We keep hearing the same thing from jobbing and repair shops: they have bores, tapers and faces to finish in hardened parts, one to twenty at a time, and nothing sensible to do it on. I'd like us to build a universal internal grinding machine for them, about 30 a year. It's a mid-priced machine. Cost matters, but nobody will forgive us a bad bore. One operator stands at it all shift, in coolant mist and grinding dust.

Bores run from 50 to 300 mm across and up to 60 mm deep. The work has to swing 400 mm inside a closed guard, and work and chuck together can weigh 400 kg, centred 150 mm ahead of the spindle nose. It should turn either way up to 400 rpm and be able to stand at any angle up to 90 degrees. A 40 mm wheel must run at 25 m/s or better. We need 450 mm of lengthwise stroke, adjustable up to 4.5 m/min, and automatic infeed in steps no coarser than 0.005 mm on diameter that ends by itself at size. The wheel gets trued on the machine. Opening the guard must cut work and wheel, shutting it must restart nothing, and nobody should be able to touch a turning wheel.

Customers use a plain-back 250 mm chuck (200 mm recess, three M12 on a 224 mm circle), a separate coolant tank with a G3/8 hose and its own 440 V pump, and a 440 V, 60 Hz three-phase supply fused at 20 A. Everything has to move within a 3.3 x 2.4 m bay, with any doors shut, and come in on a 4 t crane. We're an ordinary machine-tool builder: machining, grinding, sheet metal, welding and fitting in house, with foundries, forges, moulders, gear cutters, heat treaters, platers and the usual component dealers around us.

The designer's answer:

## What the work asks of the machine

- **Work spindle.** 400 kg is 3920 N, 150 mm ahead of the nose.
- **Wheel.** 25 m/s on 40 mm needs 11,900 rpm. I design for 300 N across the wheel's face and 120 N along it.
- **Reach.** To touch the wall of a 300 mm bore, the wheel's axis must stand 150 - 20 = 130 mm off the work's axis.
- **Infeed.** 0.005 mm on diameter is 0.0025 mm of slide.

## Which side moves

| Choice | Alternative at the brief's limits | Built, and why |
|---|---|---|
| Lengthwise stroke | Stroke the work: 400 kg of load plus some 500 kg of head and slide, different for every job | Stroke the wheel: roughly 700 kg, always the same |
| Table drive | Motor and 10 mm lead screw: 450 rpm, but short strokes wear the same few turns | Oil cylinder; the floating ways need a pump anyway |
| Wheel drive | Wheel on a 3500 rpm motor shaft: only 7.3 m/s. A high-frequency spindle reaches the speed but adds an inverter and a costly cartridge | Flat belt, 236:58 |
| Cross movement | One wheel slide with 130 mm of travel and micron steps | Coarse work slide (+250, -190) and short wheel slide (19 each way) |

The work side stands on a bridge that clamps anywhere along 300 mm of rail. On it lie the work slide, the swivel plate and the workhead. The wheel side rides the table on a vee and a flat way. One iron base carries both, on three feet, so an uneven floor cannot rock it.

## Holding 400 kg out in front

The work spindle runs in a 7020 pair in front and a 7016 pair behind, 253 mm apart. Its weakest loaded section is the 79 mm neck behind the front pair, bored 36.5. The moment there is about 0.9 kN m and the section modulus 46,000 mm³, so the stress is about 20 MPa. Stiffness governs, not strength. A DC motor on a jacking plate drives the spindle through a ribbed belt: 3450 x 33/228 = about 500 rpm, both ways.

The head turns on a 30 mm pin and is clamped by two T-bolts. For tapers, a setting pin 390 mm from the pivot works through a loose bar onto a dial indicator. Gauge blocks between pin and bar set the angle, 6.3 mm for the first degree.

## Stroking without stick-slip

The cylinder is 50 mm with a 25 mm rod. At 10 bar it pushes 1960 N and pulls 1470 N. At 92 mm/s it takes 1963 mm² x 92 = 10.8 L/min; the pump gives 14 cm³ x 1150 = 16 L/min. A throttle in the exhaust sets the speed. Dogs on the table throw the reversing lever, and a sprung ball snaps it over so that it cannot stall halfway.

Six pockets of 14 x 140 lift the table. At a full 10 bar they would give about 9.4 kN against some 6.9 kN of weight. That margin is modest and supposes an even share; the load on each pocket has to be worked out, and the lift has to be proved.

Under power, oil draws the handwheel's pinion out of its rack.

## Fast wheel, fine feed

3500 x 236/58 gives 14,240 rpm, or 29.8 m/s. Four 7008 bearings carry the wheel spindle, with a slinger in each end cap to keep coolant out. The 25 mm quill alone bends about 0.005 mm under 300 N at the middle of the wheel, 57 mm from its collar; spark-out takes that off.

The feed screw has a 2.5 mm lead behind 18:72 gears and a 400-tooth ratchet. One tooth moves the slide 2.5 / 4 / 400 = 0.0016 mm, or 0.003 on diameter. An oil plunger strokes the pawl once per double stroke, and a shield lets it take 0 to 5 teeth. Eight teeth are left out of the ratchet; there the pawl strokes idle, so feed ends at size. A spring of 440 N between two nuts takes up backlash against the 300 N grinding force.

## Dressing and guarding

A diamond on a swinging arm is set on the line of the finished bore. If the wheel runs past it with the arm down, two switches drop every contactor. A folding hood closes over the chuck. Its sensor drops the work drive and the wheel motor, and only the wheel's start button brings them back.

## Making thirty a year

| Pieces | Material | Process, and what it asks |
|---|---|---|
| Base, table, bridge, slides, workhead, valve box | cast iron GJL-300 | Cast in foam, milled; guideways ground or scraped. No pattern to store or draw, so no draft |
| Wheelhead, dresser stand, facing stop, handwheels | cast iron | Sand cast with draft, then machined |
| Work and wheel spindles, spools | 42CrMo4 | Turned, bearing seats and lands ground |
| Gibs, feed gear, feed sleeve | C45 | Drawn section or turned blanks |
| Nuts of the feed screws | bronze CuSn12 | Milled or turned, tapped |
| Sheet covers, hood, cabinet, tank walls | steel DC01 | Laser cut and folded, 2 to 3 mm thick; hood, cabinet and tank are welded |
| Belt guards | aluminium A356 | Cast in foam, 6 mm walls |
| Slingers | brass C360 | Turned |

Bearings, motors, pump, filters, relief valve, belts, chuck, switchgear, hoses, lamp and diamond are bought. None is worth making at this volume.

## Order of building

1. Level the base; fit the oil unit, cylinder and valve box, and join the hoses through two hatches.
2. Lay on the table and connect the rod.
3. Add the slide base, wheel slide, feed box, motor and wheelhead; the wheel spindle is built and run in beforehand.
4. Set on the bridge, work slide and swivel plate, then the workhead, its belt and the chuck guard.
5. Fit dresser, splash guard and cabinet; wire, bleed, align and grind a test bore.

## Against the brief

| Target | Verdict |
|---|---|
| Bores 50 to 300 | Reach met: 130 mm of offset needed, 250 available. Rings too big for the 250 mm chuck need a faceplate, which is not included |
| 60 mm deep | Met: 75 before the quill's collar outgrows the wheel |
| Swing 400 in the guard | **Partly met** with the head straight: there is room for 422 above the gauge rest and about 505 clear of it, but the guard is open below, and work over about 330 hangs past its lower edge. **Missed at 90°**: the slide lies 185 below the spindle, so under 370 |
| 400 kg | Spindle stress about 20 MPa; sag, bearing life and the clamping of head and slide to be worked out, then tested |
| 400 rpm, both ways | Met: about 500 |
| Angle to 90° | The head turns 90°, but grinding there is **missed**: at full travels the wheel stops 543 - 195 = 348 short of the work's axis, outside the guard's wall |
| 25 m/s | Met: 29.8 |
| 450 stroke | Met: 505 |
| 4.5 m/min | Pump flow covers 5.5; to be tested with the ways fed |
| 0.005 steps, ending at size | Met by gearing: 0.003; repeatability to be tested |
| Truing on the machine | Met: 38 of the table's 265 mm toward the work take the wheel past the diamond |
| Guard cuts drives, no restart | Met by the circuit for work and wheel. **Missed** for the coolant: with its selector set to run only while the hood is shut, it starts again as the hood closes |
| No touching a turning wheel | **Missed**: the wheel is bare outside the hood, while it is dressed and while it runs down |
| Chuck, coolant, supply | Met: 199.98 register, G3/8 cock, about 14 A; the socket serves a coolant pump of up to 1.1 A |
| Bay 3.3 x 2.4 m | Met: about 2.9 x 2.15 with the hood shut, and up to 3.2 long while it swings open at 90° |
| 4 t crane | Met: 3350 kg without oil |
| All shift in mist and dust | Ways of table and wheel slide wiped, cabinet door sealed; **open** for the vented wheel motor, mist extraction and the reach to the controls, all to be worked out |
| Mid price | Not costed; to be priced at 30 a year before release |

There are two more weak spots, and both stay open. The table handwheel is not interlocked, so a careless hand can still wind the quill into a lowered dresser. And the setting bar must be lifted out before the head swings past parallel, or it is driven into the indicator.

The model below has none of this yet; all seven must be in before its release.

1. Enclose the wheel wherever it runs outside the hood with a guard wired like the hood, and lock both until it stands still. The dresser must then be worked from outside.
2. Add a stop to the dresser arm that, while the arm is down, halts the table before the quill's collar reaches the diamond.
3. Feed the coolant selector's hood position through the wheel contactor, so that coolant too waits for the wheel's start button.
4. Raise both spindles, and the dresser's diamond with them, by more than 200 - 185 = 15 mm, and carry the guard down and close it under the work. The height that its floor takes has to be worked out.
5. Supply a faceplate for the larger rings.
6. At 90°, bring wheel and work 348 mm nearer by longer travels or a new pivot, and open the guard's wall between them.
7. Add a stop that keeps the head from swinging past parallel while the setting bar is in, but leaves it free to swing to a taper.

design.py (build123d, millimetres) builds the pieces and their assembly, and ends with product, the parts list, where each made piece names the folder of its shop programs. Its other words: bodies: what moves as one, the first standing still; joins: how the copies of a body hold; joints: a tree, each at 0 in the pose drawn; stops: copies that meet at the end of a range; loops: pins that close a linkage; couples: gears, screws, belts and cables; followers: pushed along until they touch; springs: their two ends; order: each copy with the way it comes from, and how far; show: about six seconds of the product at work; yearly: how many are made in a year; spec: the ratings, loads, sizes and flows of such a product; drives: what moves each axis; tools: tool points with their payload; harnesses: wires and cables with their ends, holds and runs, cut to length; fills: oil, gas, sand, potting or vacuum in a vessel, not drawn. Part 1 of 13:

FILE: design.py
"""Universal internal grinding machine.

z is up, y runs along the table from workhead to wheelhead, x points at the operator; the spindles lie on x = 0.
Castings, plates and guards are dimensioned from these machine datums; turned and repeated pieces lie along their own z.
A pair such as TABLE_Y is a span: (from, to).
"""
from collections import Counter
from functools import cache
from math import acos, asin, atan2, cos, degrees, hypot, pi, radians, sin, sqrt, tan

from build123d import *


X, Y, Z = Vector(1, 0, 0), Vector(0, 1, 0), Vector(0, 0, 1)
CUT = Mode.SUBTRACT
CENTRE_Z = 1105
PLAY = 0.04  # running clearance
TIGHT, TIGHT_IN_IRON = 0.02, 0.01  # a dowel's hole is reamed so much under
DOWEL_D, DOWEL_L, DOWEL_LIFT, COVER_DOWEL_D = 8, 24, 14, 4  # two locate each unit that sets a mesh or an alignment
CAP_GAP = 0.7  # under the flange of a cap that clamps outer rings
LEAD_IN, LEAD_IN_ANGLE, PISTON_LEAD_IN, SEAL_CHAMFER = 2, 30, (3, 15), 1  # where a seal enters its bore
GASKET_SQUEEZE = 0.2  # of its thickness
DOVETAIL_ANGLE = 60
DRAFT, STOCK, BLEND = 1.5, 3, 4  # of the sand castings

# Base
WALL, RIB = 26, 22
PLINTH_Z, PLINTH_STEP = (24, 190), 7
PEDESTAL_X, PEDESTAL_Y, PEDESTAL_TOP, PEDESTAL_R = (-561, 385), (7, 355), 741, 45
BED_X, BED_END, BED_TOP, BED_R = (-520, 182), 1863, 700, 65
ARCH_Y, ARCH_TOP = (425, 1525), 160
BED_RIBS_Y = (760, 1150, 1560)
BAR_HOLES_Y, BAR_HOLE_Z, BAR_HOLE_D = (186, 1690), 112, 60
FEET = [(-500, 70), (322, 70), (-170, 1810)]
BRACKET_END, TRAY_END = -325, -298
TRAY_X, TRAY_BACK, TRAY_LIP, TRAY_FLOOR, CHANNEL_X = (-286, 228), 58, 664, 648, -185
RAILS_X, RAIL_Y, RAIL_H, RAIL_HALVES, RAIL_LAND = (-459, 332), (-303, 320), 22, (27, 10), 3
RAIL_SLOTS_X = (-505, -350, 277)
VEE_X, VEE_W, FLAT_X, WAY_Y, WAY_TOP = 125, 70, (-190, -120), (440, 1840), 730
TROUGH_X, TROUGH_Y, TROUGH_FLOOR = (-65, 65), (590, 1835), 625
GUTTER_X, GUTTER_END, SPOUT_Y, SPOUT_END = -210, 1042, (610, 740), -760
HOSE_GUTTER_X, HOSE_GUTTER_Y, HOSE_GUTTER_FLOOR, GUTTER_LINK_X = (-300, GUTTER_X), (1070, 1820), 656, (-272, -224)
BED_RIM_X, BED_RIM_Y, BED_RIM_TOP = (GUTTER_X, -200), (408, 420), 712  # keeps coolant from the oil grooves
OIL_GROOVES = [[(174, 1790), (174, 430), (-195, 430), (-195, 1846), (140, 1846)], [(0, 430), (0, 600)], [(0, 1846), (0, 1825)]]  # round the ways, to the trough
HATCH, HATCH_LAP, HATCH_T, HATCH_Z, REAR_HATCH_Y, END_HATCH_X = 290, 30, 3, 395, 582, -100  # for the hose joints
BED_PLATES_Y, TYPE_PLATE_Z, NAME_PLATE_Z = 630, 372, 292
BULKHEADS, TROUGH_DRAIN = [(-259, 1490), (-275, 1450), (-241, 1530)], (0, 1680)  # two feed lines and the way oil

# Bridge and work slide
BRIDGE_X, BRIDGE_Y, BRIDGE_SHOULDER, BRIDGE_SEAT = (-525, 389), (-88, 241), 814, 772
BRIDGE_TRAVEL = (RAIL_Y[0] - BRIDGE_Y[0], 85)
BRIDGE_BOLTS = [(x, y) for x in RAIL_SLOTS_X[1:] for y in (-60, 215)]
SLIDE_X, SLIDE_Y, SLIDE_BOTTOM, SLIDE_LEDGE, SLIDE_DECK, SLIDE_TOP = (-903, 579), (-95, 295), 816, 890, 913, 920
SLIDE_WAY_Y, SLIDE_WAY_Z = (-26, 232), (822, 868)  # dovetail, at its root
SLIDE_TRAVEL = (-190, 250)
GIB_T, GIB_SCREWS_X, GIB_SCREW_Z = 10, (-230, -97, 36, 169), 836
GIB_PAD_HOLE_X, BRIDGE_FACE_HOLES = -306, [(239, 804)]
STOP_BRACKET_HOLES, STOP_BRACKET_PINS = [(469, 850), (550, 831)], [(487, 847), (528, 829)]  # where a stop bracket goes on the slide
WORK_SCREW_AT, WORK_THRUST_X = (100, 836), 640
FEED_D, FEED_LEAD = 24, 2.5
END_CAP_X = (SLIDE_X[1], 610)
LOCK_AT, LOCK_LEVER_X, LOCK_LEAN, LOCK_SWING = (100, 789), 625, 25, 90.3  # released, the lever meets the bearing boss
WORK_NUT_X, WORK_NUT_Z = (315, 385), (812, 858)
OILERS_X, OILER_Z, OILED_Y = (-250, 135), 879, (-10, 215)
HANDWHEEL_D, HANDLE_R, HUB_TOP, RIM_BACK, HANDLE_SEAT = 228, 102, 38, 45, 71
WORK_WHEEL_TURN, TABLE_WHEEL_TURN, FEED_WHEEL_TURN = 197, 180, 300

# Swivel and workhead
PIVOT, PIVOT_D, SWIVEL_R, SWIVEL_X, SWIVEL_RANGE = (-145, 255), 30, 345, (-525, 223), (-90, 15)
CLAMP_ANGLES, CLAMP_TOP = (-17, -54), 948
SETTING_R, SETTING_PIN_D, SETTING_Z = 390, 12, (CLAMP_TOP + 1, 973)
SETTING_ANGLE = -degrees(acos(-PIVOT[0] / SETTING_R))  # the pin lies under the spindle line, and its block leaves a ring spanner room at the clamp nut
SETTING_BAR_W, SETTING_BAR_Z, SETTING_HEEL, SETTING_GROOVE_W = 8, (SLIDE_TOP - 3, 930), 12, 8.2
TRACK_GROOVES_R, TRACK_GROOVE = (305, 369), (4, 1.5)  # they bound the track on which the head is clamped
SWIVEL_SCALE_R, POINTER_ANGLE, POINTER_W, POINTER_Z, POINTER_SCREW_Z = 315, -65, 36, (SLIDE_TOP + 0.5, 946), 937
INDICATOR_AT, INDICATOR_UNDER, INDICATOR_SEAT = (232, -125), 868, 885  # of its post
INDICATOR_REACH, INDICATOR_RISE = 34, 18  # of its plunger, at half stroke
HEAD_X, HEAD_Y, HEAD_TOP, HEAD_WALL, HEAD_NOSE = (-139, 139), (0, 300), 1225, 16, 335
FLANGE_D, FLANGE_Y, FLANGE_SLOT_R, SPINDLE_BORE = 244.47, (380, 405), 101.6, 36.5
FRONT_PAIR_Y, REAR_PAIR_Y = 301, 48  # where the backs of each bearing pair meet
CHUCK_Y, CHUCK_D, CHUCK_H, CHUCK_RECESS, CHUCK_PCD = 440, 250, 85, 200, 224  # plain chuck 250, DIN 6350
WORK_D, WORK_BORE, WORK_LENGTH = 90, 50, 82
WORK_MOTOR_Z, WORK_MOTOR_D, WORK_PLATE_Z = 1385, 210, (1251, 1271)
JACK_STUDS = [(164, 49), (-164, 49), (-164, 215)]
WORK_PULLEY_D, WORK_MOTOR_PULLEY_D, WORK_BELT_Y = 228, 33, (-60, -32)
RIBS, RIB_PITCH, RIB_W, RIB_H, RIB_ANGLE, RIB_GROOVE = 12, 2.34, 2, 1.8, 40, 2.2  # section PJ, ISO 9982
WORK_GUARD_Y, GUARD_WALL, GUARD_BRACKET_Y, TUBE_SCREWS_Z = (-95, -22), 6, (-16, 0), (1134, 1160)
STRAP_T = 10
WORK_GUARD_KNEE, WORK_GUARD_TOP, WORK_GUARD_BOTTOM = (126, 1200), (54, 1446), 975

# Chuck guard; the hood is dimensioned shut
GUARD_PLATE_Y, HOOD_Y, HOOD_T, HINGE_D = (342, 345), (338, 630), 2, 12
GUARD_HALF, GUARD_BOTTOM, GUARD_TOP, GUARD_FRONT_SLOPE, GUARD_REAR_SLOPE = 285, 931, 1390, 165, 125
HOOD_BOTTOM, HOOD_STEP, HOOD_HINGE_RISE, HOOD_OPEN = 941, 1003, 72, 109
HOOD_RIM, HOOD_RIBS_Y, HOOD_HOLE_AT = 24, (HOOD_Y[0], HOOD_Y[0] + 36, HOOD_Y[1] - 8), (415, 1100)
HOOD_PLATE_Y, HOOD_PLATE_RISE = 458, 120
COOLANT_AT, COOLANT_BEND, COOLANT_END = (-238, 1238), (-100, 650, 1160), (-73, 635, 1145)
SENSOR_X, SENSOR_Y, SENSOR_Z, SENSOR_LEAD_AT = (243, 283), (353, 365), (942, 968), (362, 958)

# Table
TABLE_X, TABLE_Y, TABLE_Z, TABLE_TRAVEL = (-230, 230), (740, 1655), (735, 845), (-265, 240)
CYLINDER_Z, CYLINDER_BORE, ROD_D, PISTON_L, ROD_BRACKET_Y = 670, 50, 25, 40, (1540, 1565)
TUBE_Y, TUBE_SEAT, TIE_SQUARE = (666, 666 + PISTON_L + TABLE_TRAVEL[1] - TABLE_TRAVEL[0]), 58, 52
CYLINDER_HEAD, CYLINDER_PORT, CYLINDER_BLEED, BLEED_D = (-12, 44), 16, 8, 4  # outward from the tube's end
CUSHION_D, CUSHION_L, CUSHION_PLAY = 34, 10, 0.14  # a nose of the piston traps oil at each end of the stroke
CYLINDER_PORTS = [(0, TUBE_Y[0] - CYLINDER_PORT), (0, TUBE_Y[1] + CYLINDER_PORT)]
POCKETS_Y, POCKET_SIZE, POCKET_R, POCKET_DEPTH = (900, 1470), (14, 140), 5, 1.5  # hydrostatic, in the table's flat and vee
GALLERY_Y, GALLERY_Z, VEE_GALLERY_Z = 1600, 790, 736
MODULE, TABLE_PINION_TEETH, TABLE_WHEEL_AT, TABLE_WHEEL_X = 1.5, 20, (1032, 705), 386
RACK_X, RACK_TEETH, RACK_TOP = (210, 228), (-54, 63), 750
PINION_X, PINION_OUT, PINION_ROOM, PINION_BOSS_END = (208, 230), 22, 40, 330
PINION_BORES, PINION_STEP, PINION_SPRING_X = (34, 42), 276, (292, 360)  # oil on the step draws the pinion out of the rack
DOGS_Y, DOG_Z, DOG_L, DOG_T, DOG_HOLES = (968, 1404, 1552), 785, 92, 22, (-30, 30)
DOG_PIN_D, STRIKER_D, SHORTEST_STROKE = 9, 8, 6.5
LATCH_LIFT, LATCH_STOP_R, LATCH_NOSE = 35, 15, DOG_L - DOG_PIN_D / 2 - STRIKER_D - SHORTEST_STROKE
TAIL_COVER_Y, TAIL_COVER_TOP = (1625, 2235), 833
WAY_COVER_X, WAY_COVER_Y, WAY_COVER_Z, WAY_COVER_NOTCH, STAY_AT = (-250, 372), (400, 1137), 849, (172, 674), (298, 1090)
GAUGE_REST_X, GAUGE_REST_Y, GAUGE_REST_TOP = (124, 188), (598, 670), 894
PAN_X, PAN_Y, PAN_DEPTH, PAN_OUTLET = (-214, 185), (756, 950), 8, 40  # in the table's top; it spills backward into the gutter
DRIP_X, DRIP_END, DRIP_Z, DRIP_LIP, DRIP_FALL = (-224, 190), 410, 762, 16, 1  # a tray on the table's nose keeps coolant off the ways

# Valve box and facing stop
VALVE_X, VALVE_Y, VALVE_Z = (BED_X[1], 338), (955, 1472), (560, BED_TOP)
SPOOLS, LEVER_SWINGS, LEVER_Z, STOP_PIN_R, STRIKER_R = [(288, 1226), (288, 1400)], (13, 35), 719.7, 20, 22  # reversing, throttle
SPOOL_D, SPOOL_ROOT, SPOOL_FLOOR, STEM_D, SPOOL_BUSH_Z = 40, 28, 598, 16, (688, BED_TOP)
SUPPLY_Z, INLET_Z, OUTLET_Z, EXHAUST_Z, DETENT_Z = 670, 651, 632, 613, 672  # levels of the ports in the spools' bores
LOST_MOTION, DRIVE_PIN_R = 5, 11  # each way, between the reversing lever and its spool
SPOOL_FOOT_D, SPOOL_FOOT_TOP, SPOOL_FOOT_SLOT, SPOOL_SLOT_TOP = 18, SPOOL_FLOOR + 3, 6, SPOOL_FLOOR + 2.5  # the reversing spool stands on a slotted foot, which keeps its bore open to the drain
CATCH_AT, CATCH_SIZE, CATCH_BALL, CATCH_HOLE = (-25, 11), (8, 16), 6, 4  # a sprung ball holds the throttle lever at stop
FEED_PORT_D, FEED_PORT_ASIDE, FEED_VENT_ANGLE = 3, 10, 40  # the reversing spool switches the feed plunger between pressure and tank
CHANNEL_FACE, RECESS_Y, RECESS_TOP, CHANNEL_GASKET = 240, (1000, 1436), 687, 1
CHANNEL_PLATE_X = tuple(CHANNEL_FACE - CHANNEL_GASKET * (1 - GASKET_SQUEEZE) - x for x in (12, 0))
PRESSURE_AT, RETURN_AT = (1420, 585), (1360, OUTLET_Z)
VALVE_COVER_TOP, KEEPER_AT, STOP_BLOCK_AT, TEST_POINTS = 706, (252, 1290), (310, 1322), [(1295, 672), (1258, 630), (1335, 615)]
PORT_X, LOOP_Y, LOOP_DROP, MAIN_PIPES_Y, PILOT_PIPES_Y, PIPE_Z = 290, (1125, 1235), 215, (1285, 1385), (1322, 1345), 455
PILOT_PIPES_X, PIPE_END_X = (314, 264), BED_X[1] - WALL - 30  # staggered, so that a spanner fits each nut
FACING_Y, FACING_KNOB_AT, FACING_FRONT, FACING_BAR_Y, FACING_BAR_Z = (470, 595), (497, 750), 295, (400, 950), 640
FACING_TRAVEL = (WAY_COVER_Y[0] + 3 - FACING_Y[0], VALVE_Y[0] - FACING_Y[1])
FACING_PLUNGER_X, FACING_PLUNGER_D, FACING_THROW = 255, 20, 0.5  # so small a throw locks itself

# Wheel slide, feed box and wheelhead
CROSS_X, CROSS_Y, CROSS_Z, CROSS_TRAVEL = (-250, 140), (1017, 1490), (893, 1000), 19
CROSS_WAY_Y, CROSS_WAY_Z = (1075, 1425), (890, 915)
CROSS_GIB_X, CROSS_GIB_Z = (-190, -55, 80), 903
CROSS_FRONT = CROSS_X[1] + CROSS_TRAVEL
FEED_BOX_X, FEED_BOX_Y, FEED_BOX_Z, FEED_COVER_T = (240, 378), (1153, 1443), (882, 1147), 8
FEED_AT, FEED_TEETH, RATCHET_TEETH, RATCHET_D = (1298, 1020), (18, 72), 400, 180
FEED_SCREW_AT = (FEED_AT[0], FEED_AT[1] - MODULE * sum(FEED_TEETH) / 2)
CROSS_NUT_D, CROSS_NUT_L, TAKE_UP_GAP, BACKLASH_NUT_L, NUT_KEY_R = 36, 48, 34, 24, 15  # a spring between two nuts takes up the backlash
FEED_FACE, FEED_BACK_X = FEED_BOX_X[1] + FEED_COVER_T, (FEED_BOX_X[0], FEED_BOX_X[0] + 14)
FEED_VALVE_AT, FEED_VALVE_TURN, FEED_VALVE_SWING, FEED_KNOB_AT = (1405, 935), -48, 60, (1188, 1108)
FEED_BOSS_X, FEED_BOSS_Y, FEED_STEM_D, FEED_STOP_R, FEED_DRAIN_Z = 334, 1385, 20, 14, 899
PLUNGER_AT, PLUNGER_D, PLUNGER_Z, PLUNGER_FLOOR, PLUNGER_PORT_Z = (314, FEED_VALVE_AT[0]), 22, (1020, 1110), 965, 1118
PAWL_AT, PAWL_SEAT_X, FEED_STROKE, PAWL_PINS = (FEED_VALVE_AT[0], 1068), 323, 10, [(1391, 1074), (1391, 1121)]
RATCHET_X, TOOTH_DEPTH, SHIELD_R, SHIELD_THROW = (338, 348), 0.8, 91, 5.5
CROSS_POCKETS_X, CROSS_POCKETS_Y, CROSS_POCKET_SIZE, CROSS_GALLERY_Z, BASE_GALLERY_Z = (-145, 35), (1100, 1402), (80, 14), 982, 895
CROSS_GROOVE, CROSS_GROOVE_X, CROSS_GROOVE_Y, WELL_DRAIN = 6, (-220, 110), (1072, 1428), (50, 1300)  # the slide covers them over its whole travel
CROSS_WIPER_Y, CROSS_WIPER_TOP, FELT_T, WIPER_PLATE_T = (1040, 1468), 934, 5, 2
UPRIGHT_X, OIL_CUPS_X, MANIFOLD_X, MANIFOLD_Y, MANIFOLD_TOP = 213, (226, 304, 360), (78, 136), (1168, 1232), 1040
FEED_PIPE_X, FEED_PIPES_Z, FEED_PIPE_Y, FEED_PIPE_END = 272, (915, 960), 1545, -256
WHEELHEAD_Y, WHEELHEAD_SEAT, WHEEL_PAIRS_Y, WHEEL_NOSE_Y = (965, 1150), CENTRE_Z - 85, (985, 1115), 905
WHEEL_D, WHEEL_Y, QUILL_D = 40, (808, 828), 25  # 30 m/s at 14200 rpm
QUILL_PILOT = 17.99  # ground, like the spindle's bore of 18, which centres it
WHEEL_SPINDLE_L, PULLEY_RECESS = 321, (42, 13)  # the end screw is sunk, so that the belt passes behind the pulley
WIDE_WASHER_D = PULLEY_RECESS[0] - 0.02  # ground, like the recess, which centres it and so keeps the spindle in balance
WHEEL_MOTOR_AT, WHEEL_MOTOR_D, WHEEL_MOTOR_Y, WHEEL_PLATE_Z = (-55, 1340), 256, (1275, 1680), (1182, 1207)
WHEEL_PULLEY_D, WHEEL_MOTOR_PULLEY_D, WHEEL_BELT_Y, CROWN, SLINGER = 58, 236, (1187, 1237), 0.4, 10
WHEEL_GUARD_Y, WHEEL_GUARD_POSTS = (1160, 1255), [(196, 1202), (-160, 1170)]
WHEEL_GUARD = [(220, 1184), (220, 1262, 12), (-8, 1506, 165), (-150, 1506, 150), (-214, 1442, 12), (-214, 1250), (-182, 1250), (-182, 1184)]
SHROUD, SHROUD_Y = [(-175, 1184), (-108, 1184), (-44, 1036), (50, 1036), (60, 1184), (213, 1184)], (1167, WHEEL_GUARD_Y[1])
MOTOR_STAND_Y = (WHEEL_GUARD_Y[1] + 8, 1590)

# Dresser, splash guard and lamp
DRESSER_RAIL_X, DRESSER_RAIL_Y, DRESSER_RAIL_TOP = (-500, -290), (430, 1030), 905
DRESSER_PIVOT, DRESSER_Y, DRESSER_LIFT, DRESSER_STOP_R = (-340, CENTRE_Z), (775, 805), 85, 28  # raised, the arm clears the wheel belt guard
DRESSER_FOOT_X, DRESSER_FOOT_Y, DRESSER_BOLTS, DRESSER_TRAVEL = (-450, -300), (695, 855), [(-400, 715), (-400, 835)], (-140, 115)
DRESSER_NOSE_X, DIAMOND_D, DIAMOND_L = -32, 10, 50  # the diamond slides in the arm, and is set on the line of the finished bore
SPLASH_X, SPLASH_Y, SPLASH_TOP = DRESSER_RAIL_X[0] - 3, (480, 1058), 1520
LAMP_Y, LAMP_SHOULDER, LAMP_ELBOW, LAMP_WRIST, LAMP_TILT = 1015, (-452, 1478), (-208, 1788), (220, 1793), 16

# Interlocks
SWITCH_D, SWITCH_PITCH, SWITCH_L, SWITCH_NUT = 12, 1, 50, (17, 4)  # single-hole limit switches M12 x 1
SWITCH_TIP_D, SWITCH_DOME_R, SWITCH_TIP, SWITCH_STROKE, SWITCH_PRESSED = 8, 5, 4, 3, 1.2  # their plungers, which trip at 0.3
START_PIN_AT, START_SWITCH_R = (-10, -6.5), 68  # a pin in the tail of the throttle lever closes the start switch at stop
HUB_R, HUB_FLAT, ARM_HOLDER_W, ARM_HOLDER_Z = 38, 2, 48, (1030, 1046)  # the hub of the dresser arm is a cam
TABLE_SWITCH_AT, TABLE_HOLDER_X, TABLE_HOLDER_LEG = (905, 921), (-320, -306), 12
TRIP_CAM_X, TRIP_CAM_Y, TRIP_CAM_TOP, TRIP_CAM_T, TRIP_RAMP, TRIP_RAMP_ANGLE = (-286, -232), (968, 1300), 934, 3, 20, 20
SWITCH_GLANDS_AT, SPLASH_GLANDS_AT = [(-521, 1170), (-521, 1105)], [(790, 1200), (895, 1105)]
START_GLAND_AT, BED_GLAND_Z, ARM_CLIP_AT, START_CLIP_Z = (-500, 1385), 640, (-412, 975), 620

# Cabinet and control box
SHEET = 2
CABINET_X, CABINET_Y, CABINET_Z = (-540, -290), (1065, 2012), (900, 1870)
DOOR_Y, DOOR_Z, DOOR_DEPTH, DOOR_HINGES_Z = (1085, 1900), (930, 1766), 45, (1050, 1650)
CONTROL_Y, CONTROL_Z, CONTROL_NEAR, CONTROL_FRONT, CONTROL_KNEE = (1495, CABINET_Y[1]), (1626, CABINET_Z[1]), -33, 115, 1865
PANEL_SIZE, DIAL_AT = (376, 226), (-88, -2)
SELECTORS_AT, STARTS_AT, STOPS_AT, PILOT_AT = [(40, 46), (40, -8), (40, -62)], [(95, -8), (148, -8)], [(95, -62), (148, -62)], (148, 46)
ISOLATOR_AT = (1935, 1790)
DIAL_SWING, SCALE_TICKS, SCALE_R, SCALE_DEPTH = 270, 11, (59, 67), 0.5
JUNCTION_X, JUNCTION_Y, JUNCTION_TOP = (-420, -330), (1243, 1361), 2008
JUNCTION_BLOCK_Y, JUNCTION_BLOCK_TOP, LEAD_Z = (1280, 1302), 1905, 1895
LAMP_GLAND_AT, CONTROL_GLAND_AT, WHEEL_GLAND_AT, MAINS_D, MOTOR_CABLE_D, CORD_D = (-359, 1551), (-135, 1545), (-145, 1975), 13, 10, 6
PUMP_GLAND_AT, OUTLET_AT, WORK_GLAND_AT, SENSOR_GLAND_AT, CABLE_CLAMPS_Y = (-500, 1530), (-500, 1460), (-521, 1300), (-521, 1235), (520, 800)
EYE_BOLTS = [(-412, 1122), (-412, 1955)]
WIRE_WAY_Y, WIRE_WAY_Z, WIRE_WAY_R = (1560, 1960), (1740, 1840), 15  # from the cabinet into the control box
COLLAR_Y, COLLAR_Z, SEAL_W, SEAL_T, SEAL_SQUEEZE = (1105, 1880), (963, 1746), 20, 6, 2  # round the doorway, with room for the door to lift off
FLOOR_STUD_AT, DOOR_STUD_Z, BASE_EARTH_AT, RING_T, TOOTHED_T = (-505, 1180), 1300, (1290, 660), 1, 0.7

# Gear plate
GEAR_FACE, GEAR_T = -315, 3
DUCT_W, DUCT_H, DUCT_WALL, DUCT_SLOT, DUCT_PITCH = 40, 80, 1.5, 8, 20
RISER_Y, RISER_Z = 1580, (1125, 1725)  # the upright duct; the others, and the rails, branch from it
LONG_ROW, SHORT_ROW, SIDE_ROW = (1180, 1560), (1320, 1560), (1600, 1840)
DUCTS = [*[(LONG_ROW, z) for z in (1705, 1460, 1145)], (SHORT_ROW, 1310), *[(SIDE_ROW, z) for z in (1460, 1145)]]
DIN_RAILS = [*[(LONG_ROW, z) for z in (1582, 1385, 1072)], (SHORT_ROW, 1228), (SIDE_ROW, 1535)]
DUCT_FIXING, RAIL_FIXING, END_CLAMP_W, GEAR_GAP = 40, 10, 9.5, 0.2
TIE_BARS, TIE_BAR_L, TIE_BAR_H = [(1720, 1665), (1256, 1258)], 170, 18
DRIVE_AT, DRIVE_SIZE = (1720, 1305), (200, 200, 110)
TRANSFORMER_AT, TRANSFORMER_CORE, TRANSFORMER_FEET = (-394, 1680), (210, 80, 175), (176, 102)
POWER_LANE, CONTROL_LANE = 25, 55  # how far from the plate the two looms lie in the ducts

# Oil unit
TANK_GAP, TANK_EAR, TANK_BACK_TOP = 25, 40, 610  # air rises between tank and bed, and keeps the heat of the oil from the ways
TANK_X, TANK_Y, TANK_Z, TANK_T, LID_TOP = (-775, BED_X[0] - TANK_GAP), (1000, 1760), (196, 490), 3, 498
PUMP_PLATE_X, PUMP_PLATE_Y, PUMP_PLATE_LAP, TANK_GASKET = (-773, -551), (1012, 1423), 23, 2
PUMP_PLATE_Z = tuple(LID_TOP + TANK_GASKET * (1 - GASKET_SQUEEZE) + z for z in (0, 10))
PUMP_AT, RELIEF_Y, FILTER_AT, FILLER_AT, TANK_DRAIN_AT, LEVEL_GAUGE_AT = (-663, 1140), 1290, (-685, 1490), (-685, 1600), (-725, 1715), (1300, 405)
RELIEF_SIZE, RELIEF_VALVE_Y, RELIEF_DUMP_Y = ((-30, 30), (-25, 110), (0, 90)), 45, 85  # from its inlet
FINE_FILTER_Z, FINE_FILTER_HEAD, FINE_FILTER_PORTS, FINE_FILTER_BOLTS, FINE_FILTER_GRIP = 58, (60, 50, 60), 24, (43, 34), 25
BELL_TOP, BELL_LENGTH = PUMP_PLATE_Z[1] + 12, 100

# Standard parts
G18, G14, G38, G12, G34, UNF34 = 9.73, 13.16, 16.66, 20.96, 26.44, 19.05  # pipe threads to ISO 228, and 3/4-16
PITCH = {4: 0.7, 5: 0.8, 6: 1, 8: 1.25, 10: 1.5, 12: 1.75, 16: 2, 24: 3, G18: 0.907, G14: 1.337, G38: 1.337, G12: 1.814, G34: 1.814, UNF34: 1.588}
CLEARANCE = {4: 4.5, 5: 5.5, 6: 6.6, 8: 9, 10: 11, 12: 13.5, 16: 17.5}
CAP_HEAD = {4: (7, 3), 5: (8.5, 4), 6: (10, 5), 8: (13, 6), 10: (16, 8), 12: (18, 10), 16: (24, 14)}  # diameter, key
BUTTON_HEAD = {4: (7.6, 2.2, 2.5), 5: (9.5, 2.75, 3), 6: (10.5, 3.3, 4), 8: (14, 4.4, 5)}  # diameter, height, key
HEXAGON = {4: (7, 2.8, 3.2), 6: (10, 4, 5.2), 8: (13, 5.3, 6.8), 10: (16, 6.4, 8.4), 12: (18, 7.5, 10.8), 16: (24, 10, 14.8)}  # flats, head, nut
WASHER = {12: (13, 24, 2.5), 16: (17, 30, 3)}
KEYS = {5: (5, 20, 3, 2.3), 6: (6, 25, 3.5, 2.8), 8: (7, 40, 4, 3.3), 20: (12, 40, 7.5, 4.9)}  # DIN 6885: height, length, depth in shaft, in hub
T_SLOTS = {10: (17, 7, 18), 14: (24, 9, 23), 18: (31, 12, 34)}  # DIN 650: head room, its height, depth
BEARINGS = {7020: (100, 150, 24, 1.5, 14.5, 23), 7016: (80, 125, 22, 1.1, 13.05, 20),
            7008: (40, 68, 15, 1, 8.12, 17), 7204: (20, 47, 14, 1, 8.37, 10)}  # bore, outside, width, corner, ball, balls
LOCK_NUTS = {20: (32, 27, 10, 4, 2), 40: (58, 52, 14, 6, 2.5), 60: (80, 73, 16, 7, 3), 80: (105, 96, 18, 8, 3.5)}  # outside, face, width, slot, its depth


# Features that the pieces share. Each works on the part that is being built.

def point(axis, at, level):
    """The point at a level along an axis; at is (y, z) across X, (x, z) across Y and (x, y) across Z."""
    u, v = at[:2]
    return Vector({"X": (level, u, v), "Y": (u, level, v), "Z": (u, v, level)}[axis])


def polar(centre, radius, angle):
    return centre[0] + radius * cos(radians(angle)), centre[1] + radius * sin(radians(angle))


def ring_of(centre, radius, count, start=0):
    return [polar(centre, radius, start + 360 * k / count) for k in range(count)]


def grid(us, vs):
    return [(u, v) for u in us for v in vs]


def inset(span, by):
    return span[0] + by, span[1] - by


def about(middle, width):
    return middle - width / 2, middle + width / 2


def mid(span):
    return (span[0] + span[1]) / 2


def rect(u, v, r=0):
    return [(u[0], v[0], r), (u[1], v[0], r), (u[1], v[1], r), (u[0], v[1], r)]


def along(at, way, turn=0):
    """The place of a piece whose own z points this way; its own x points up, or at the operator if z is upright."""
    way = Vector(way).normalized()
    side = X if abs(way.Z) > 0.999 else Z - way * way.Z
    return Location(Plane(origin=at, x_dir=side, z_dir=way)) * Rot(0, 0, turn)


def rounded_path(corners, radii, closed=True):
    """Lines and tangent arcs through the corners."""
    ends, edges = [], []
    for k, (here, r) in enumerate(zip(corners, radii)):
        if not r:
            ends.append((here, None, here))
            continue
        back, on = (corners[k - 1] - here).normalized(), (corners[(k + 1) % len(corners)] - here).normalized()
        half = acos(back.dot(on)) / 2
        ends.append((here + back * (r / tan(half)), here + (back + on).normalized() * (r / sin(half) - r), here + on * (r / tan(half))))
    for k, (first, crown, last) in enumerate(ends):
        if crown is not None:
            edges.append(Edge.make_three_point_arc(first, crown, last))
        following = ends[(k + 1) % len(ends)][0]
        if (closed or k + 1 < len(ends)) and (following - last).length > 1e-5:
            edges.append(Edge.make_line(last, following))
    return Wire(edges)


def sketch(axis, outline, level):
    """A face across an axis; each corner of the outline is (u, v) or (u, v, radius)."""
    return Face(rounded_path([point(axis, p, level) for p in outline], [p[2] if len(p) > 2 else 0 for p in outline]))


def prism(axis, outline, span, mode=Mode.ADD):
    extrude(sketch(axis, outline, min(span)), amount=abs(span[1] - span[0]), dir=point(axis, (0, 0), 1), mode=mode)


def drafted(axis, outline, span, parting):
    """A cast prism, which narrows both ways from the parting of its mould."""
    for end in span:
        if end != parting:
            face, way = sketch(axis, outline, parting), point(axis, (0, 0), end - parting).normalized()
            extrude(face if face.normal_at().dot(way) > 0 else -face, amount=abs(end - parting), taper=DRAFT)


def block(x, y, z, mode=Mode.ADD):
    prism("Z", rect(x, y), z, mode)


def rounds(axis, places, d, span, mode=Mode.ADD):
    """Bosses or bores along an axis."""
    with Locations(*[along(point(axis, at, mid(span)), point(axis, (0, 0), 1)) for at in places]):
        Cylinder(d / 2, abs(span[1] - span[0]), mode=mode)


def turned(profile, place=Location(), mode=Mode.ADD):
    """A profile of (radius, z) or (radius, z, corner radius), revolved about the z of a place."""
    revolve(place * sketch("Y", profile, 0), Axis.Z.located(place), mode=mode)


def stepped(start, steps, bore=0, edge=0.5):
    """The profile of a shaft or ring: (diameter, z at which it ends) for each step, with both ends chamfered."""
    profile, z = [], start
    for d, end in steps:
        profile += [(d / 2, z), (d / 2, end)]
        z = end
    first, last = profile[0][0], profile[-1][0]
    return [(bore / 2, start), (first - edge, start), (first, start + edge), *profile[1:-1], (last, z - edge), (last - edge, z), (bore / 2, z)]


def seal_groove(bore, z, play=PLAY, cord=2):
    """The two steps of a shaft that end with the groove of an O-ring at z."""
    return [(bore - play, z - 0.7 * cord), (bore - 1.65 * cord, z + 0.7 * cord)]


def relief(d, pitch=None):
    """The diameter of the undercut behind a thread."""
    return round(d - 1.5 * (pitch or PITCH[d]), 1)


def shifted(line, by):
    """An open line of corners moved to its left; a corner's radius follows."""
    ways = [Vector(b[0] - a[0], b[1] - a[1]).normalized() for a, b in zip(line, line[1:])]
    moved = []
    for p, a, b in zip(line, [ways[0], *ways], [*ways, ways[-1]]):
        step = Z.cross(a + b) * (by / (1 + a.dot(b)))
        r = max(p[2] - by * (1 if a.cross(b).Z > 0 else -1), 0) if len(p) > 2 and p[2] else 0
        moved.append((p[0] + step.X, p[1] + step.Y, r))
    return moved


def folded(line, t, r=None):
    """The section of a bent sheet that lies to the left of a line; r is the inside radius."""
    r = r or t
    left = [(b[0] - a[0]) * (c[1] - b[1]) > (b[1] - a[1]) * (c[0] - b[0]) for a, b, c in zip(line, line[1:], line[2:])]
    face = [line[0], *[(*p, r + t if turns_left else r) for p, turns_left in zip(line[1:], left)], line[-1]]
    return face + shifted(face, t)[::-1]


def bent(corners, r, d, bore=0):
    """A rod or tube bent through the corners."""
    corners = [Vector(c) for c in corners]
    with BuildSketch(Plane(origin=corners[0], z_dir=corners[1] - corners[0])) as section:
        Circle(d / 2)
        if bore:
            Circle(bore / 2, mode=CUT)
    sweep(section.sketch, rounded_path(corners, [0, *[r] * (len(corners) - 2), 0], closed=False))


def inside_corners(part):
    """The sharp hollow edges of a casting, which the patternmaker fillets."""
    normals = {}
    for face in part.faces():
        for edge in face.edges():
            normals.setdefault(edge, []).append(face.normal_at(edge @ 0.5))
    return [edge for edge, (a, *others) in normals.items() for b in others if a.dot(b) < 0.9 and part.solid().is_inside(edge @ 0.5 + (a - b).normalized() * 0.3)]


def hexagon(flats, span, mode=Mode.ADD):
    prism("Z", ring_of((0, 0), flats / sqrt(3), 6), span, mode)


def t_slot(middle, face, size):
    """The section of a DIN 650 T-slot under a face, as (across, height)."""
    room, high, deep = T_SLOTS[size]
    half = [(size / 2, face + 1), (size / 2, face - deep + high), (room / 2, face - deep + high), (room / 2, face - deep)]
    return [(middle + u, v) for u, v in half] + [(middle - u, v) for u, v in half[::-1]]


def flank(rise):
    return rise / tan(radians(DOVETAIL_ANGLE))


def dovetail(root, z, below):
    """The section of a dovetail that widens upward from its root, with a straight neck down to below."""
    out = flank(z[1] - z[0])
    return [(root[0], below), (root[1], below), (root[1], z[0]), (root[1] + out, z[1]), (root[0] - out, z[1]), (root[0], z[0])]


def arc_slot(axis, centre, radius, angles, width, span):
    """A curved slot with round ends, for a stop pin."""
    plane = {"Y": Plane.XZ.offset(-span[1]), "Z": Plane.XY.offset(span[0]), "X": Plane.YZ.offset(span[0])}[axis]
    with BuildSketch(plane) as slot:
        SlotArc(Edge.make_three_point_arc(*[polar(centre, radius, a) for a in (angles[0], mid(angles), angles[1])]), width)
    extrude(slot.sketch, amount=span[1] - span[0], dir=plane.z_dir, mode=CUT)


def channel(axis, line, width, span):
    """A milled groove along a line of corners."""
    plane = {"Z": Plane.XY, "X": Plane.YZ}[axis].offset(span[0])
    with BuildSketch(plane) as groove:
        for a, b in zip(line, line[1:]):
            SlotCenterPoint((mid((a[0], b[0])), mid((a[1], b[1]))), b, width)
    extrude(groove.sketch, amount=span[1] - span[0], dir=plane.z_dir, mode=CUT)


def key_seat(d, width, z, turn=0):
    """Where the key of a shaft along z lies."""
    return Rot(0, 0, turn) * Location(Plane(origin=(d / 2 - KEYS[width][2], 0, z), x_dir=Z, z_dir=X))


def shaft_keyway(d, width, z, turn=0):
    with BuildSketch(Plane(key_seat(d, width, z, turn))) as way:
        SlotOverall(KEYS[width][1], width)
    extrude(way.sketch, amount=width, mode=CUT)


def keyed_bore(d, width, span):
    rounds("Z", [(0, 0)], d, span, CUT)
    block((0, d / 2 + KEYS[width][3]), about(0, width), span, CUT)


def tapped(place, d, depth):
    """A blind thread down the z of a place, with the tap drill's run-out."""
    core = (d - PITCH[d]) / 2
    floor = depth + 3 * PITCH[d]
    turned([(0, 0), (d / 2, 0), (d / 2, -depth), (core, -depth), (core, -floor), (0, -floor - 0.6 * core)], place, CUT)


def drilled(place, d, depth):
    """A blind hole down the z of a place, with the drill's point."""
    turned([(0, 0), (d / 2, 0), (d / 2, -depth), (0, -depth - 0.3 * d)], place, CUT)


def port(place, size, d, depth):
    """A pipe thread, and the drilling that leads on from it."""
    tapped(place, size, 10 if size == G18 else 14)
    drilled(place, d, depth)


def lead_in(place, d, depth=LEAD_IN, angle=LEAD_IN_ANGLE):
    """The chamfer at the mouth of a bore that runs down the z of a place."""
    turned([(0, 0), (d / 2 + depth * tan(radians(angle)), 0), (d / 2, -depth), (0, -depth)], place, CUT)


def bored(place, d, depth):
    """A flat-bottomed hole down the z of a place."""
    turned(rect((0, d / 2), (-depth, 0)), place, CUT)


def dowel_seats(places, d=DOWEL_D, depth=DOWEL_L / 2 + 2, hole=bored):
    """The tight holes under a joint face."""
    for place in places:
        hole(place, d - TIGHT_IN_IRON, depth)


def dowel_holes(places, d=DOWEL_D, depth=DOWEL_L / 2 + 2, hole=bored):
    """The sliding holes in the unit that stands on a joint face."""
    for place in places:
        hole(place * Rot(180, 0, 0), d, depth)


def gear(teeth, span, turn=0):
    """Involute teeth of 20 degrees about z, with 0.1 of backlash; a tooth stands at the angle turn."""
    pitch_r = MODULE * teeth / 2
    base, root, tip = pitch_r * cos(radians(20)), pitch_r - 1.25 * MODULE, pitch_r + MODULE
    start = max(base, root)

    def flank_point(r, k, side):
        pressure = acos(min(base / r, 1))
        half = (pi * MODULE / 2 - 0.1) / (2 * pitch_r) + tan(radians(20)) - radians(20) - tan(pressure) + pressure
        return Vector(*polar((0, 0), r, turn + 360 * k / teeth + side * degrees(half)), span[0])

    edges = []
    for k in range(teeth):
        for side in (-1, 1):
            edges.append(Edge.make_three_point_arc(*[flank_point(r, k, side) for r in (start, (start + tip) / 2, tip)]))
            if root < start:
                edges.append(Edge.make_line(flank_point(root, k, side), flank_point(start, k, side)))
        edges.append(Edge.make_line(flank_point(tip, k, -1), flank_point(tip, k, 1)))
        edges.append(Edge.make_line(flank_point(root, k, 1), flank_point(root, k + 1, -1)))
    extrude(Face(Wire(edges)), amount=span[1] - span[0], dir=Z)


class Screws:
    """A pattern of like screws: the seats of their heads, and the grip from there to the thread."""
    patterns, count = [], Counter()

    def __init__(self, kind, d, length, seats, grip):
        self.kind, self.d, self.length, self.seats, self.grip = kind, d, length, seats, grip
        self.piece = f"{kind} screw M{d}x{length}"
        self.names = [f"{self.piece}-{Screws.count[self.piece] + k + 1}" for k in range(len(seats))]
        Screws.count[self.piece] += len(seats)
        Screws.patterns.append(self)

    def clear(self, sunk=0):
        """Clearance holes through the grip, with counterbores if the heads are sunk."""
        with Locations(*self.seats):
            clearance_hole(self.d, self.grip, sunk)
            if self.kind == "Countersunk":
                Cone(0, 1.12 * self.d, 1.12 * self.d, align=(Align.CENTER, Align.CENTER, Align.MAX), mode=CUT)

    def tap(self, through=0):
        """The threads: blind, or through a wall of that thickness."""
        if through:
            with Locations(*[seat * Pos(0, 0, -self.grip - through / 2) for seat in self.seats]):
                Cylinder(self.d / 2, through, mode=CUT)
        else:
            for seat in self.seats:
                tapped(seat * Pos(0, 0, -self.grip), self.d, self.length - self.grip + 2 * PITCH[self.d])


def clearance_hole(d, grip, sunk=0):
    Cylinder(CLEARANCE[d] / 2, grip, align=(Align.CENTER, Align.CENTER, Align.MAX), mode=CUT)
    if sunk:
        Cylinder(round(CAP_HEAD[d][0] + 1.6) / 2, sunk, align=(Align.CENTER, Align.CENTER, Align.MIN), mode=CUT)


def seats(way, places, level):
    """Seats on a face that looks along "+X", "-Z" and so on."""
    return [along(point(way[1], at, level), point(way[1], (0, 0), int(way[0] + "1"))) for at in places]


def on_plate(y, z, height=0):
    """A place on the gear plate; seen from the door, its own x points right and its y up."""
    return along((GEAR_FACE - height, y, z), -X, -90)


def swung(hinge, angle):
    """A turn about a hinge along y at (x, z); a positive angle lifts what lies toward the operator."""
    return Pos(hinge[0], 0, hinge[1]) * Rot(0, -angle, 0) * Pos(-hinge[0], 0, -hinge[1])


# Places that follow from the sizes

SPINDLE_LINE = along((0, 0, CENTRE_Z), Y)
WORK_MOTOR_LINE = along((0, 0, WORK_MOTOR_Z), Y)
WHEEL_MOTOR_LINE = along(point("Y", WHEEL_MOTOR_AT, 0), Y)
MOTOR_PULLEY = WHEEL_MOTOR_LINE * Pos(0, 0, WHEEL_BELT_Y[0] + 3)
WORK_THRUST = along(point("X", WORK_SCREW_AT, WORK_THRUST_X), X)
WORK_SCREW = WORK_THRUST * Rot(0, 0, WORK_WHEEL_TURN)
FEED_THRUST = along(point("X", FEED_SCREW_AT, FEED_BOX_X[0]), X)
CROSS_NUT = along(point("X", FEED_SCREW_AT, CROSS_X[1]), X)
BACKLASH_NUT = CROSS_NUT * Pos(0, 0, -CROSS_NUT_L - TAKE_UP_GAP)
NUT_KEY = Pos(BACKLASH_NUT.position - X * BACKLASH_NUT_L / 2 + Z * (NUT_KEY_R + 0.5))
NUT_OILER = along((BACKLASH_NUT.position.X + TAKE_UP_GAP / 2, CROSS_Y[1], FEED_SCREW_AT[1]), Y)
FEED_SHAFT = along(point("X", FEED_AT, FEED_BOX_X[0]), X, FEED_WHEEL_TURN)
FEED_VALVE = along(point("X", FEED_VALVE_AT, FEED_FACE), X, FEED_VALVE_TURN)
FEED_KNOB_WAY = Vector(FEED_KNOB_AT) - Vector(FEED_AT)
FEED_KNOB_ANGLE = degrees(atan2(FEED_KNOB_WAY.Y, FEED_KNOB_WAY.X))
FEED_KNOB = along(point("X", FEED_KNOB_AT, FEED_FACE), X, FEED_KNOB_ANGLE - 90)
FEED_PLUGS = [along((FEED_PIPE_X, FEED_VALVE_AT[0], FEED_BOX_Z[0]), -Z), along((FEED_BOX_X[0], FEED_VALVE_AT[0], PLUNGER_PORT_Z), -X)]
WAY_OIL_JOINTS = [Pos(VEE_X, mid(MANIFOLD_Y), TABLE_Z[1]), Pos(MANIFOLD_X[0] + 10, mid(MANIFOLD_Y), CROSS_Z[1])]
UPRIGHT_PLUGS = [along((FEED_BOX_X[0], mid(MANIFOLD_Y), BASE_GALLERY_Z), X), along((OIL_CUPS_X[0], mid(MANIFOLD_Y), 862), -Z)]
CROSS_PLUGS = [along((WAY_OIL_JOINTS[1].position.X, CROSS_Y[1], CROSS_GALLERY_Z), Y), *seats("-X", grid(CROSS_POCKETS_Y, [CROSS_GALLERY_Z]), CROSS_X[0])]
CROSS_POCKETS = seats("-Z", grid(CROSS_POCKETS_X, CROSS_POCKETS_Y), CROSS_WAY_Z[1])
OIL_CUPS = [Pos(x, FEED_AT[0], FEED_BOX_Z[1]) for x in OIL_CUPS_X]
WAY_OIL_PORTS = [along((UPRIGHT_X, mid(MANIFOLD_Y), 1092), -X), WAY_OIL_JOINTS[1] * Pos(0, 0, MANIFOLD_TOP - CROSS_Z[1])]
TABLE_SHAFT = along(point("X", TABLE_WHEEL_AT, TABLE_WHEEL_X), X, TABLE_WHEEL_TURN)
PINION_LINE = TABLE_SHAFT * Pos(0, 0, -TABLE_WHEEL_X)
PINION_OIL = along((PINION_STEP + 1, TABLE_WHEEL_AT[0], VALVE_Z[0]), -Z)
CYLINDER_LINE = along((0, 0, CYLINDER_Z), Y)
CYLINDER_ENDS = [along((0, y, CYLINDER_Z), way) for y, way in zip(TUBE_Y, (-Y, Y))]
BLEED = along((35, 0, CYLINDER_BLEED), X)
DRIP_PLACE = swung((mid(DRIP_X), DRIP_Z), DRIP_FALL)
HATCHES = [along((BED_X[0], REAR_HATCH_Y, HATCH_Z), -X), along((END_HATCH_X, BED_END, HATCH_Z), Y)]
HATCH_HOLES = grid(about(0, HATCH + HATCH_LAP), about(0, HATCH + HATCH_LAP))
PILOT_PORTS = seats("-Z", list(zip(PILOT_PIPES_X, PILOT_PIPES_Y)), VALVE_Z[0])
VALVE_BOX_DOWELS = seats("+X", grid(inset(VALVE_Y, 17), [622]), VALVE_X[0])
SLIDE_BASE_DOWELS = seats("+Z", grid([-14], (987, 1512)), TABLE_Z[1])
FEED_BOX_DOWELS = seats("+X", grid((1184, 1370), [956]), FEED_BOX_X[0])
WHEELHEAD_DOWELS = seats("+Z", grid((-88, 86), [1084]), WHEELHEAD_SEAT)
STOP_BRACKET_DOWELS = seats("-Y", STOP_BRACKET_PINS, SLIDE_Y[0])
COVER_DOWELS = seats("+X", grid(inset(FEED_BOX_Y, 7), [992]), FEED_BOX_X[1])
TIE_RODS = grid(about(0, TIE_SQUARE), about(0, TIE_SQUARE))
VEE_ROOT = WAY_TOP - VEE_W / 2
POCKETS = [place for y in POCKETS_Y for place in (along((mid(FLAT_X), y, WAY_TOP), -Z), *[
    along((VEE_X, y, VEE_GALLERY_Z), (side, 0, -1)) * Pos(0, 0, (VEE_GALLERY_Z - VEE_ROOT) / sqrt(2)) for side in (-1, 1)])]
WAY_OIL_INLET = along((TABLE_X[0], GALLERY_Y, GALLERY_Z), -X, 90)
GALLERY_PLUGS = [along((mid(FLAT_X), TABLE_Y[1], GALLERY_Z), Y), along((VEE_X, TABLE_Y[1], VEE_GALLERY_Z), Y), Pos(VEE_X, GALLERY_Y, TABLE_Z[1])]
FACING_KNOB = along(point("X", FACING_KNOB_AT, FACING_FRONT), X)
FACING_PLUNGER = along((FACING_PLUNGER_X, *FACING_KNOB_AT), Y)
FACING_KEEPER = along(FACING_KNOB.position - X * 12 - Y * 5.5, -Y)
OILERS = seats("+Y", grid(OILERS_X, [OILER_Z]), SLIDE_Y[1])
INDICATOR_CLAMP = along((INDICATOR_AT[0], INDICATOR_AT[1] - 4, INDICATOR_SEAT - 8), -Y)
LOCK = along(point("X", LOCK_AT, LOCK_LEVER_X), X, 180 - LOCK_LEAN)
PUMP_LINE = Pos(*PUMP_AT, BELL_TOP)
DRESSER_LEVER = along((-52, mid(DRESSER_Y), 1150), (sin(radians(15)), 0, cos(radians(15))))
DIAMOND_SEAT = along((DRESSER_NOSE_X, mid(DRESSER_Y), CENTRE_Z), X)
DIAMOND_LOCK = along(DIAMOND_SEAT.position - X * 9 - Y * DIAMOND_D / 2, -Y)
POINTER_TIP = polar(PIVOT, SWIVEL_SCALE_R + 1, POINTER_ANGLE)
CLAMPS = [polar(PIVOT, SWIVEL_R, a) for a in CLAMP_ANGLES]
SETTING_PIN = polar(PIVOT, SETTING_R, SETTING_ANGLE)

SETTING_GAP = 2 * degrees(asin((SETTING_PIN_D + CAP_HEAD[8][0]) / 4 / SETTING_R))  # from the pin to a stop screw that it touches
PANEL_WAY = Vector(CONTROL_FRONT - CONTROL_NEAR, CONTROL_KNEE - CONTROL_Y[0]).normalized()
PANEL = Location(Plane(origin=(mid((CONTROL_NEAR, CONTROL_FRONT)), mid((CONTROL_Y[0], CONTROL_KNEE)), mid(CONTROL_Z)), x_dir=PANEL_WAY, z_dir=PANEL_WAY.cross(Z)))
DOOR_HINGE, DOOR_OPEN = (CABINET_X[0] - 8, DOOR_Y[1] + 8), 115
LATCH_AT, LATCH_CAM_Z = (DOOR_Y[0] + 70, mid(DOOR_Z)), (-DOOR_DEPTH - SHEET - 4, -DOOR_DEPTH - SHEET)
DOOR_INSIDE, CABINET_FLOOR = CABINET_X[0] - DOOR_DEPTH + SHEET, CABINET_Z[0] + 3
TRANSFORMER = Pos(*TRANSFORMER_AT, CABINET_FLOOR) * Rot(0, 0, -90)
TRANSFORMER_HOLES, DRIVE_HOLES = (grid(about(0, u), about(0, v)) for u, v in (TRANSFORMER_FEET, (DRIVE_SIZE[0] - 20, DRIVE_SIZE[1] - 20)))

GUARD_EDGE = [(GUARD_HALF, HOOD_BOTTOM), (GUARD_HALF, GUARD_TOP - GUARD_FRONT_SLOPE), (GUARD_HALF - GUARD_FRONT_SLOPE, GUARD_TOP),
              (GUARD_REAR_SLOPE - GUARD_HALF, GUARD_TOP), (-GUARD_HALF, GUARD_TOP - GUARD_REAR_SLOPE), (-GUARD_HALF, HOOD_BOTTOM)]
HOOD_SEAM = (GUARD_EDGE[4][0] + HOOD_HINGE_RISE, GUARD_EDGE[4][1] + HOOD_HINGE_RISE)
HOOD_HINGE = polar(HOOD_SEAM, HOOD_T + HINGE_D / 2, 135)
FOLD_HINGE = (GUARD_EDGE[2][0] - HINGE_D / 2 * tan(radians(22.5)), GUARD_TOP - HINGE_D / 2)
HOOD_TOP_PLACE = swung(HOOD_HINGE, HOOD_OPEN)
FOLD_OPEN = (HOOD_TOP_PLACE * Pos(point("Y", FOLD_HINGE, 0))).position
HOOD_LIP = (GUARD_EDGE[0][0] - FOLD_HINGE[0], GUARD_EDGE[0][1] - FOLD_HINGE[1])
HOOD_FOLD = HOOD_OPEN + degrees(atan2(HOOD_LIP[1], HOOD_LIP[0]) + asin((FOLD_OPEN.Z - GUARD_TOP) / hypot(*HOOD_LIP)))  # its lip rests on the back plate
HOOD_FRONT_PLACE = HOOD_TOP_PLACE * swung(FOLD_HINGE, -HOOD_FOLD)
HOOD_PLATE = HOOD_FRONT_PLACE * along(point("Y", polar(polar(GUARD_EDGE[1], HOOD_PLATE_RISE, 135), HOOD_T, 45), HOOD_PLATE_Y), X + Z)

# A limit switch is placed by the face from which its plunger stands out
DRESSER_CHEEK_Y, DRESSER_NUT_SEAT = (DRESSER_Y[0] - 32, DRESSER_Y[0] - 3), DRESSER_RAIL_TOP + 28
THROTTLE_LEVER, SWITCH_SET = Pos(*SPOOLS[1], LEVER_Z), Pos(0, 0, SWITCH_PRESSED - SWITCH_TIP)
START_SWITCH = THROTTLE_LEVER * Pos(-START_SWITCH_R, START_PIN_AT[0], START_PIN_AT[1] - STRIKER_D / 2) * SWITCH_SET
ARM_SWITCH = Pos(DRESSER_PIVOT[0], mid(DRESSER_Y), DRESSER_PIVOT[1] - HUB_R) * SWITCH_SET
TABLE_SWITCH = along(point("X", TABLE_SWITCH_AT, TRIP_CAM_X[0]), X) * SWITCH_SET
SWITCH_SEATS = [*seats("+Z", [tuple(START_SWITCH.position)], VALVE_Z[1]), *seats("+Z", [tuple(ARM_SWITCH.position)], ARM_HOLDER_Z[1]),
                *seats("+X", [TABLE_SWITCH_AT], TABLE_HOLDER_X[1])]
BED_GLAND = along((BED_X[0], START_GLAND_AT[1], BED_GLAND_Z), -X)

# Screw patterns

RAIL_HOLES_Y = (-60, 110, 280)
RAIL_SCREWS = Screws("Cap", 8, 30, seats("+Z", grid(RAILS_X, RAIL_HOLES_Y), PEDESTAL_TOP + 10), 10)
RAIL_STOP_SCREWS = Screws("Cap", 8, 30, seats("-Y", grid(RAILS_X, [PEDESTAL_TOP + 10]), BRACKET_END + 6), 16)
BRIDGE_STOP_SCREW = Screws("Cap", 12, 35, seats("+Z", [(-310, BRIDGE_Y[1] + BRIDGE_TRAVEL[1] + 9)], PEDESTAL_TOP), 0)
WORK_NUT_SCREWS = Screws("Cap", 8, 30, seats("+Z", grid(inset(WORK_NUT_X, 15), about(WORK_SCREW_AT[0], 52)), WORK_NUT_Z[0] + 16), 16)
SLIDE_STOP_SCREW = Screws("Cap", 12, 35, seats("-Z", [(BRIDGE_X[0] - SLIDE_TRAVEL[1] - 9, -10)], SLIDE_WAY_Z[1]), 0)
END_CAP_SCREWS = Screws("Cap", 10, 40, seats("+X", [(-74, 876), (15, 888), (185, 888), (274, 876)], END_CAP_X[1] - 11), 20)
WORK_RETAINER_SCREWS = Screws("Cap", 5, 12, [WORK_THRUST * Pos(*p, 3) for p in ring_of((0, 0), 29, 3)], 3)
WORK_WHEEL_SCREW = Screws("Cap", 8, 20, [WORK_SCREW * Pos(0, 0, 52)], 5)
FRONT_COVER_SCREWS = Screws("Button", 5, 10, seats("+Z", grid((245, 560), (-40, 250)), SLIDE_DECK + 3), 3)
REAR_COVER_SCREWS = Screws("Button", 5, 10, seats("+Z", grid((-882, -547), (-40, 250)), SLIDE_DECK + 3), 3)
SWIVEL_SCREWS = Screws("Cap", 10, 30, seats("+Z", [(-495, -30), (-400, 250), (-145, -20), (110, 250), (195, -30)], SLIDE_LEDGE + 18), 18)
SWIVEL_STOP_SCREWS = Screws("Cap", 8, 20, seats("+Z", [polar(PIVOT, SETTING_R, SETTING_ANGLE + a) for a in inset(SWIVEL_RANGE, -SETTING_GAP)], SLIDE_TOP), 0)
INDICATOR_SCREWS = Screws("Cap", 6, 25, seats("-Y", grid((165, 190), [877]), SLIDE_Y[0] - 14), 14)
SETTING_SCREWS = Screws("Cap", 8, 30, seats("-Y", grid(about(SETTING_PIN[0], 30), [mid(SETTING_Z)]), -16), 16)
POINTER_SCREWS = Screws("Button", 5, 10, seats("-Y", grid(about(POINTER_TIP[0], POINTER_W - 16), [POINTER_SCREW_Z]), HEAD_Y[0] - SHEET), SHEET)
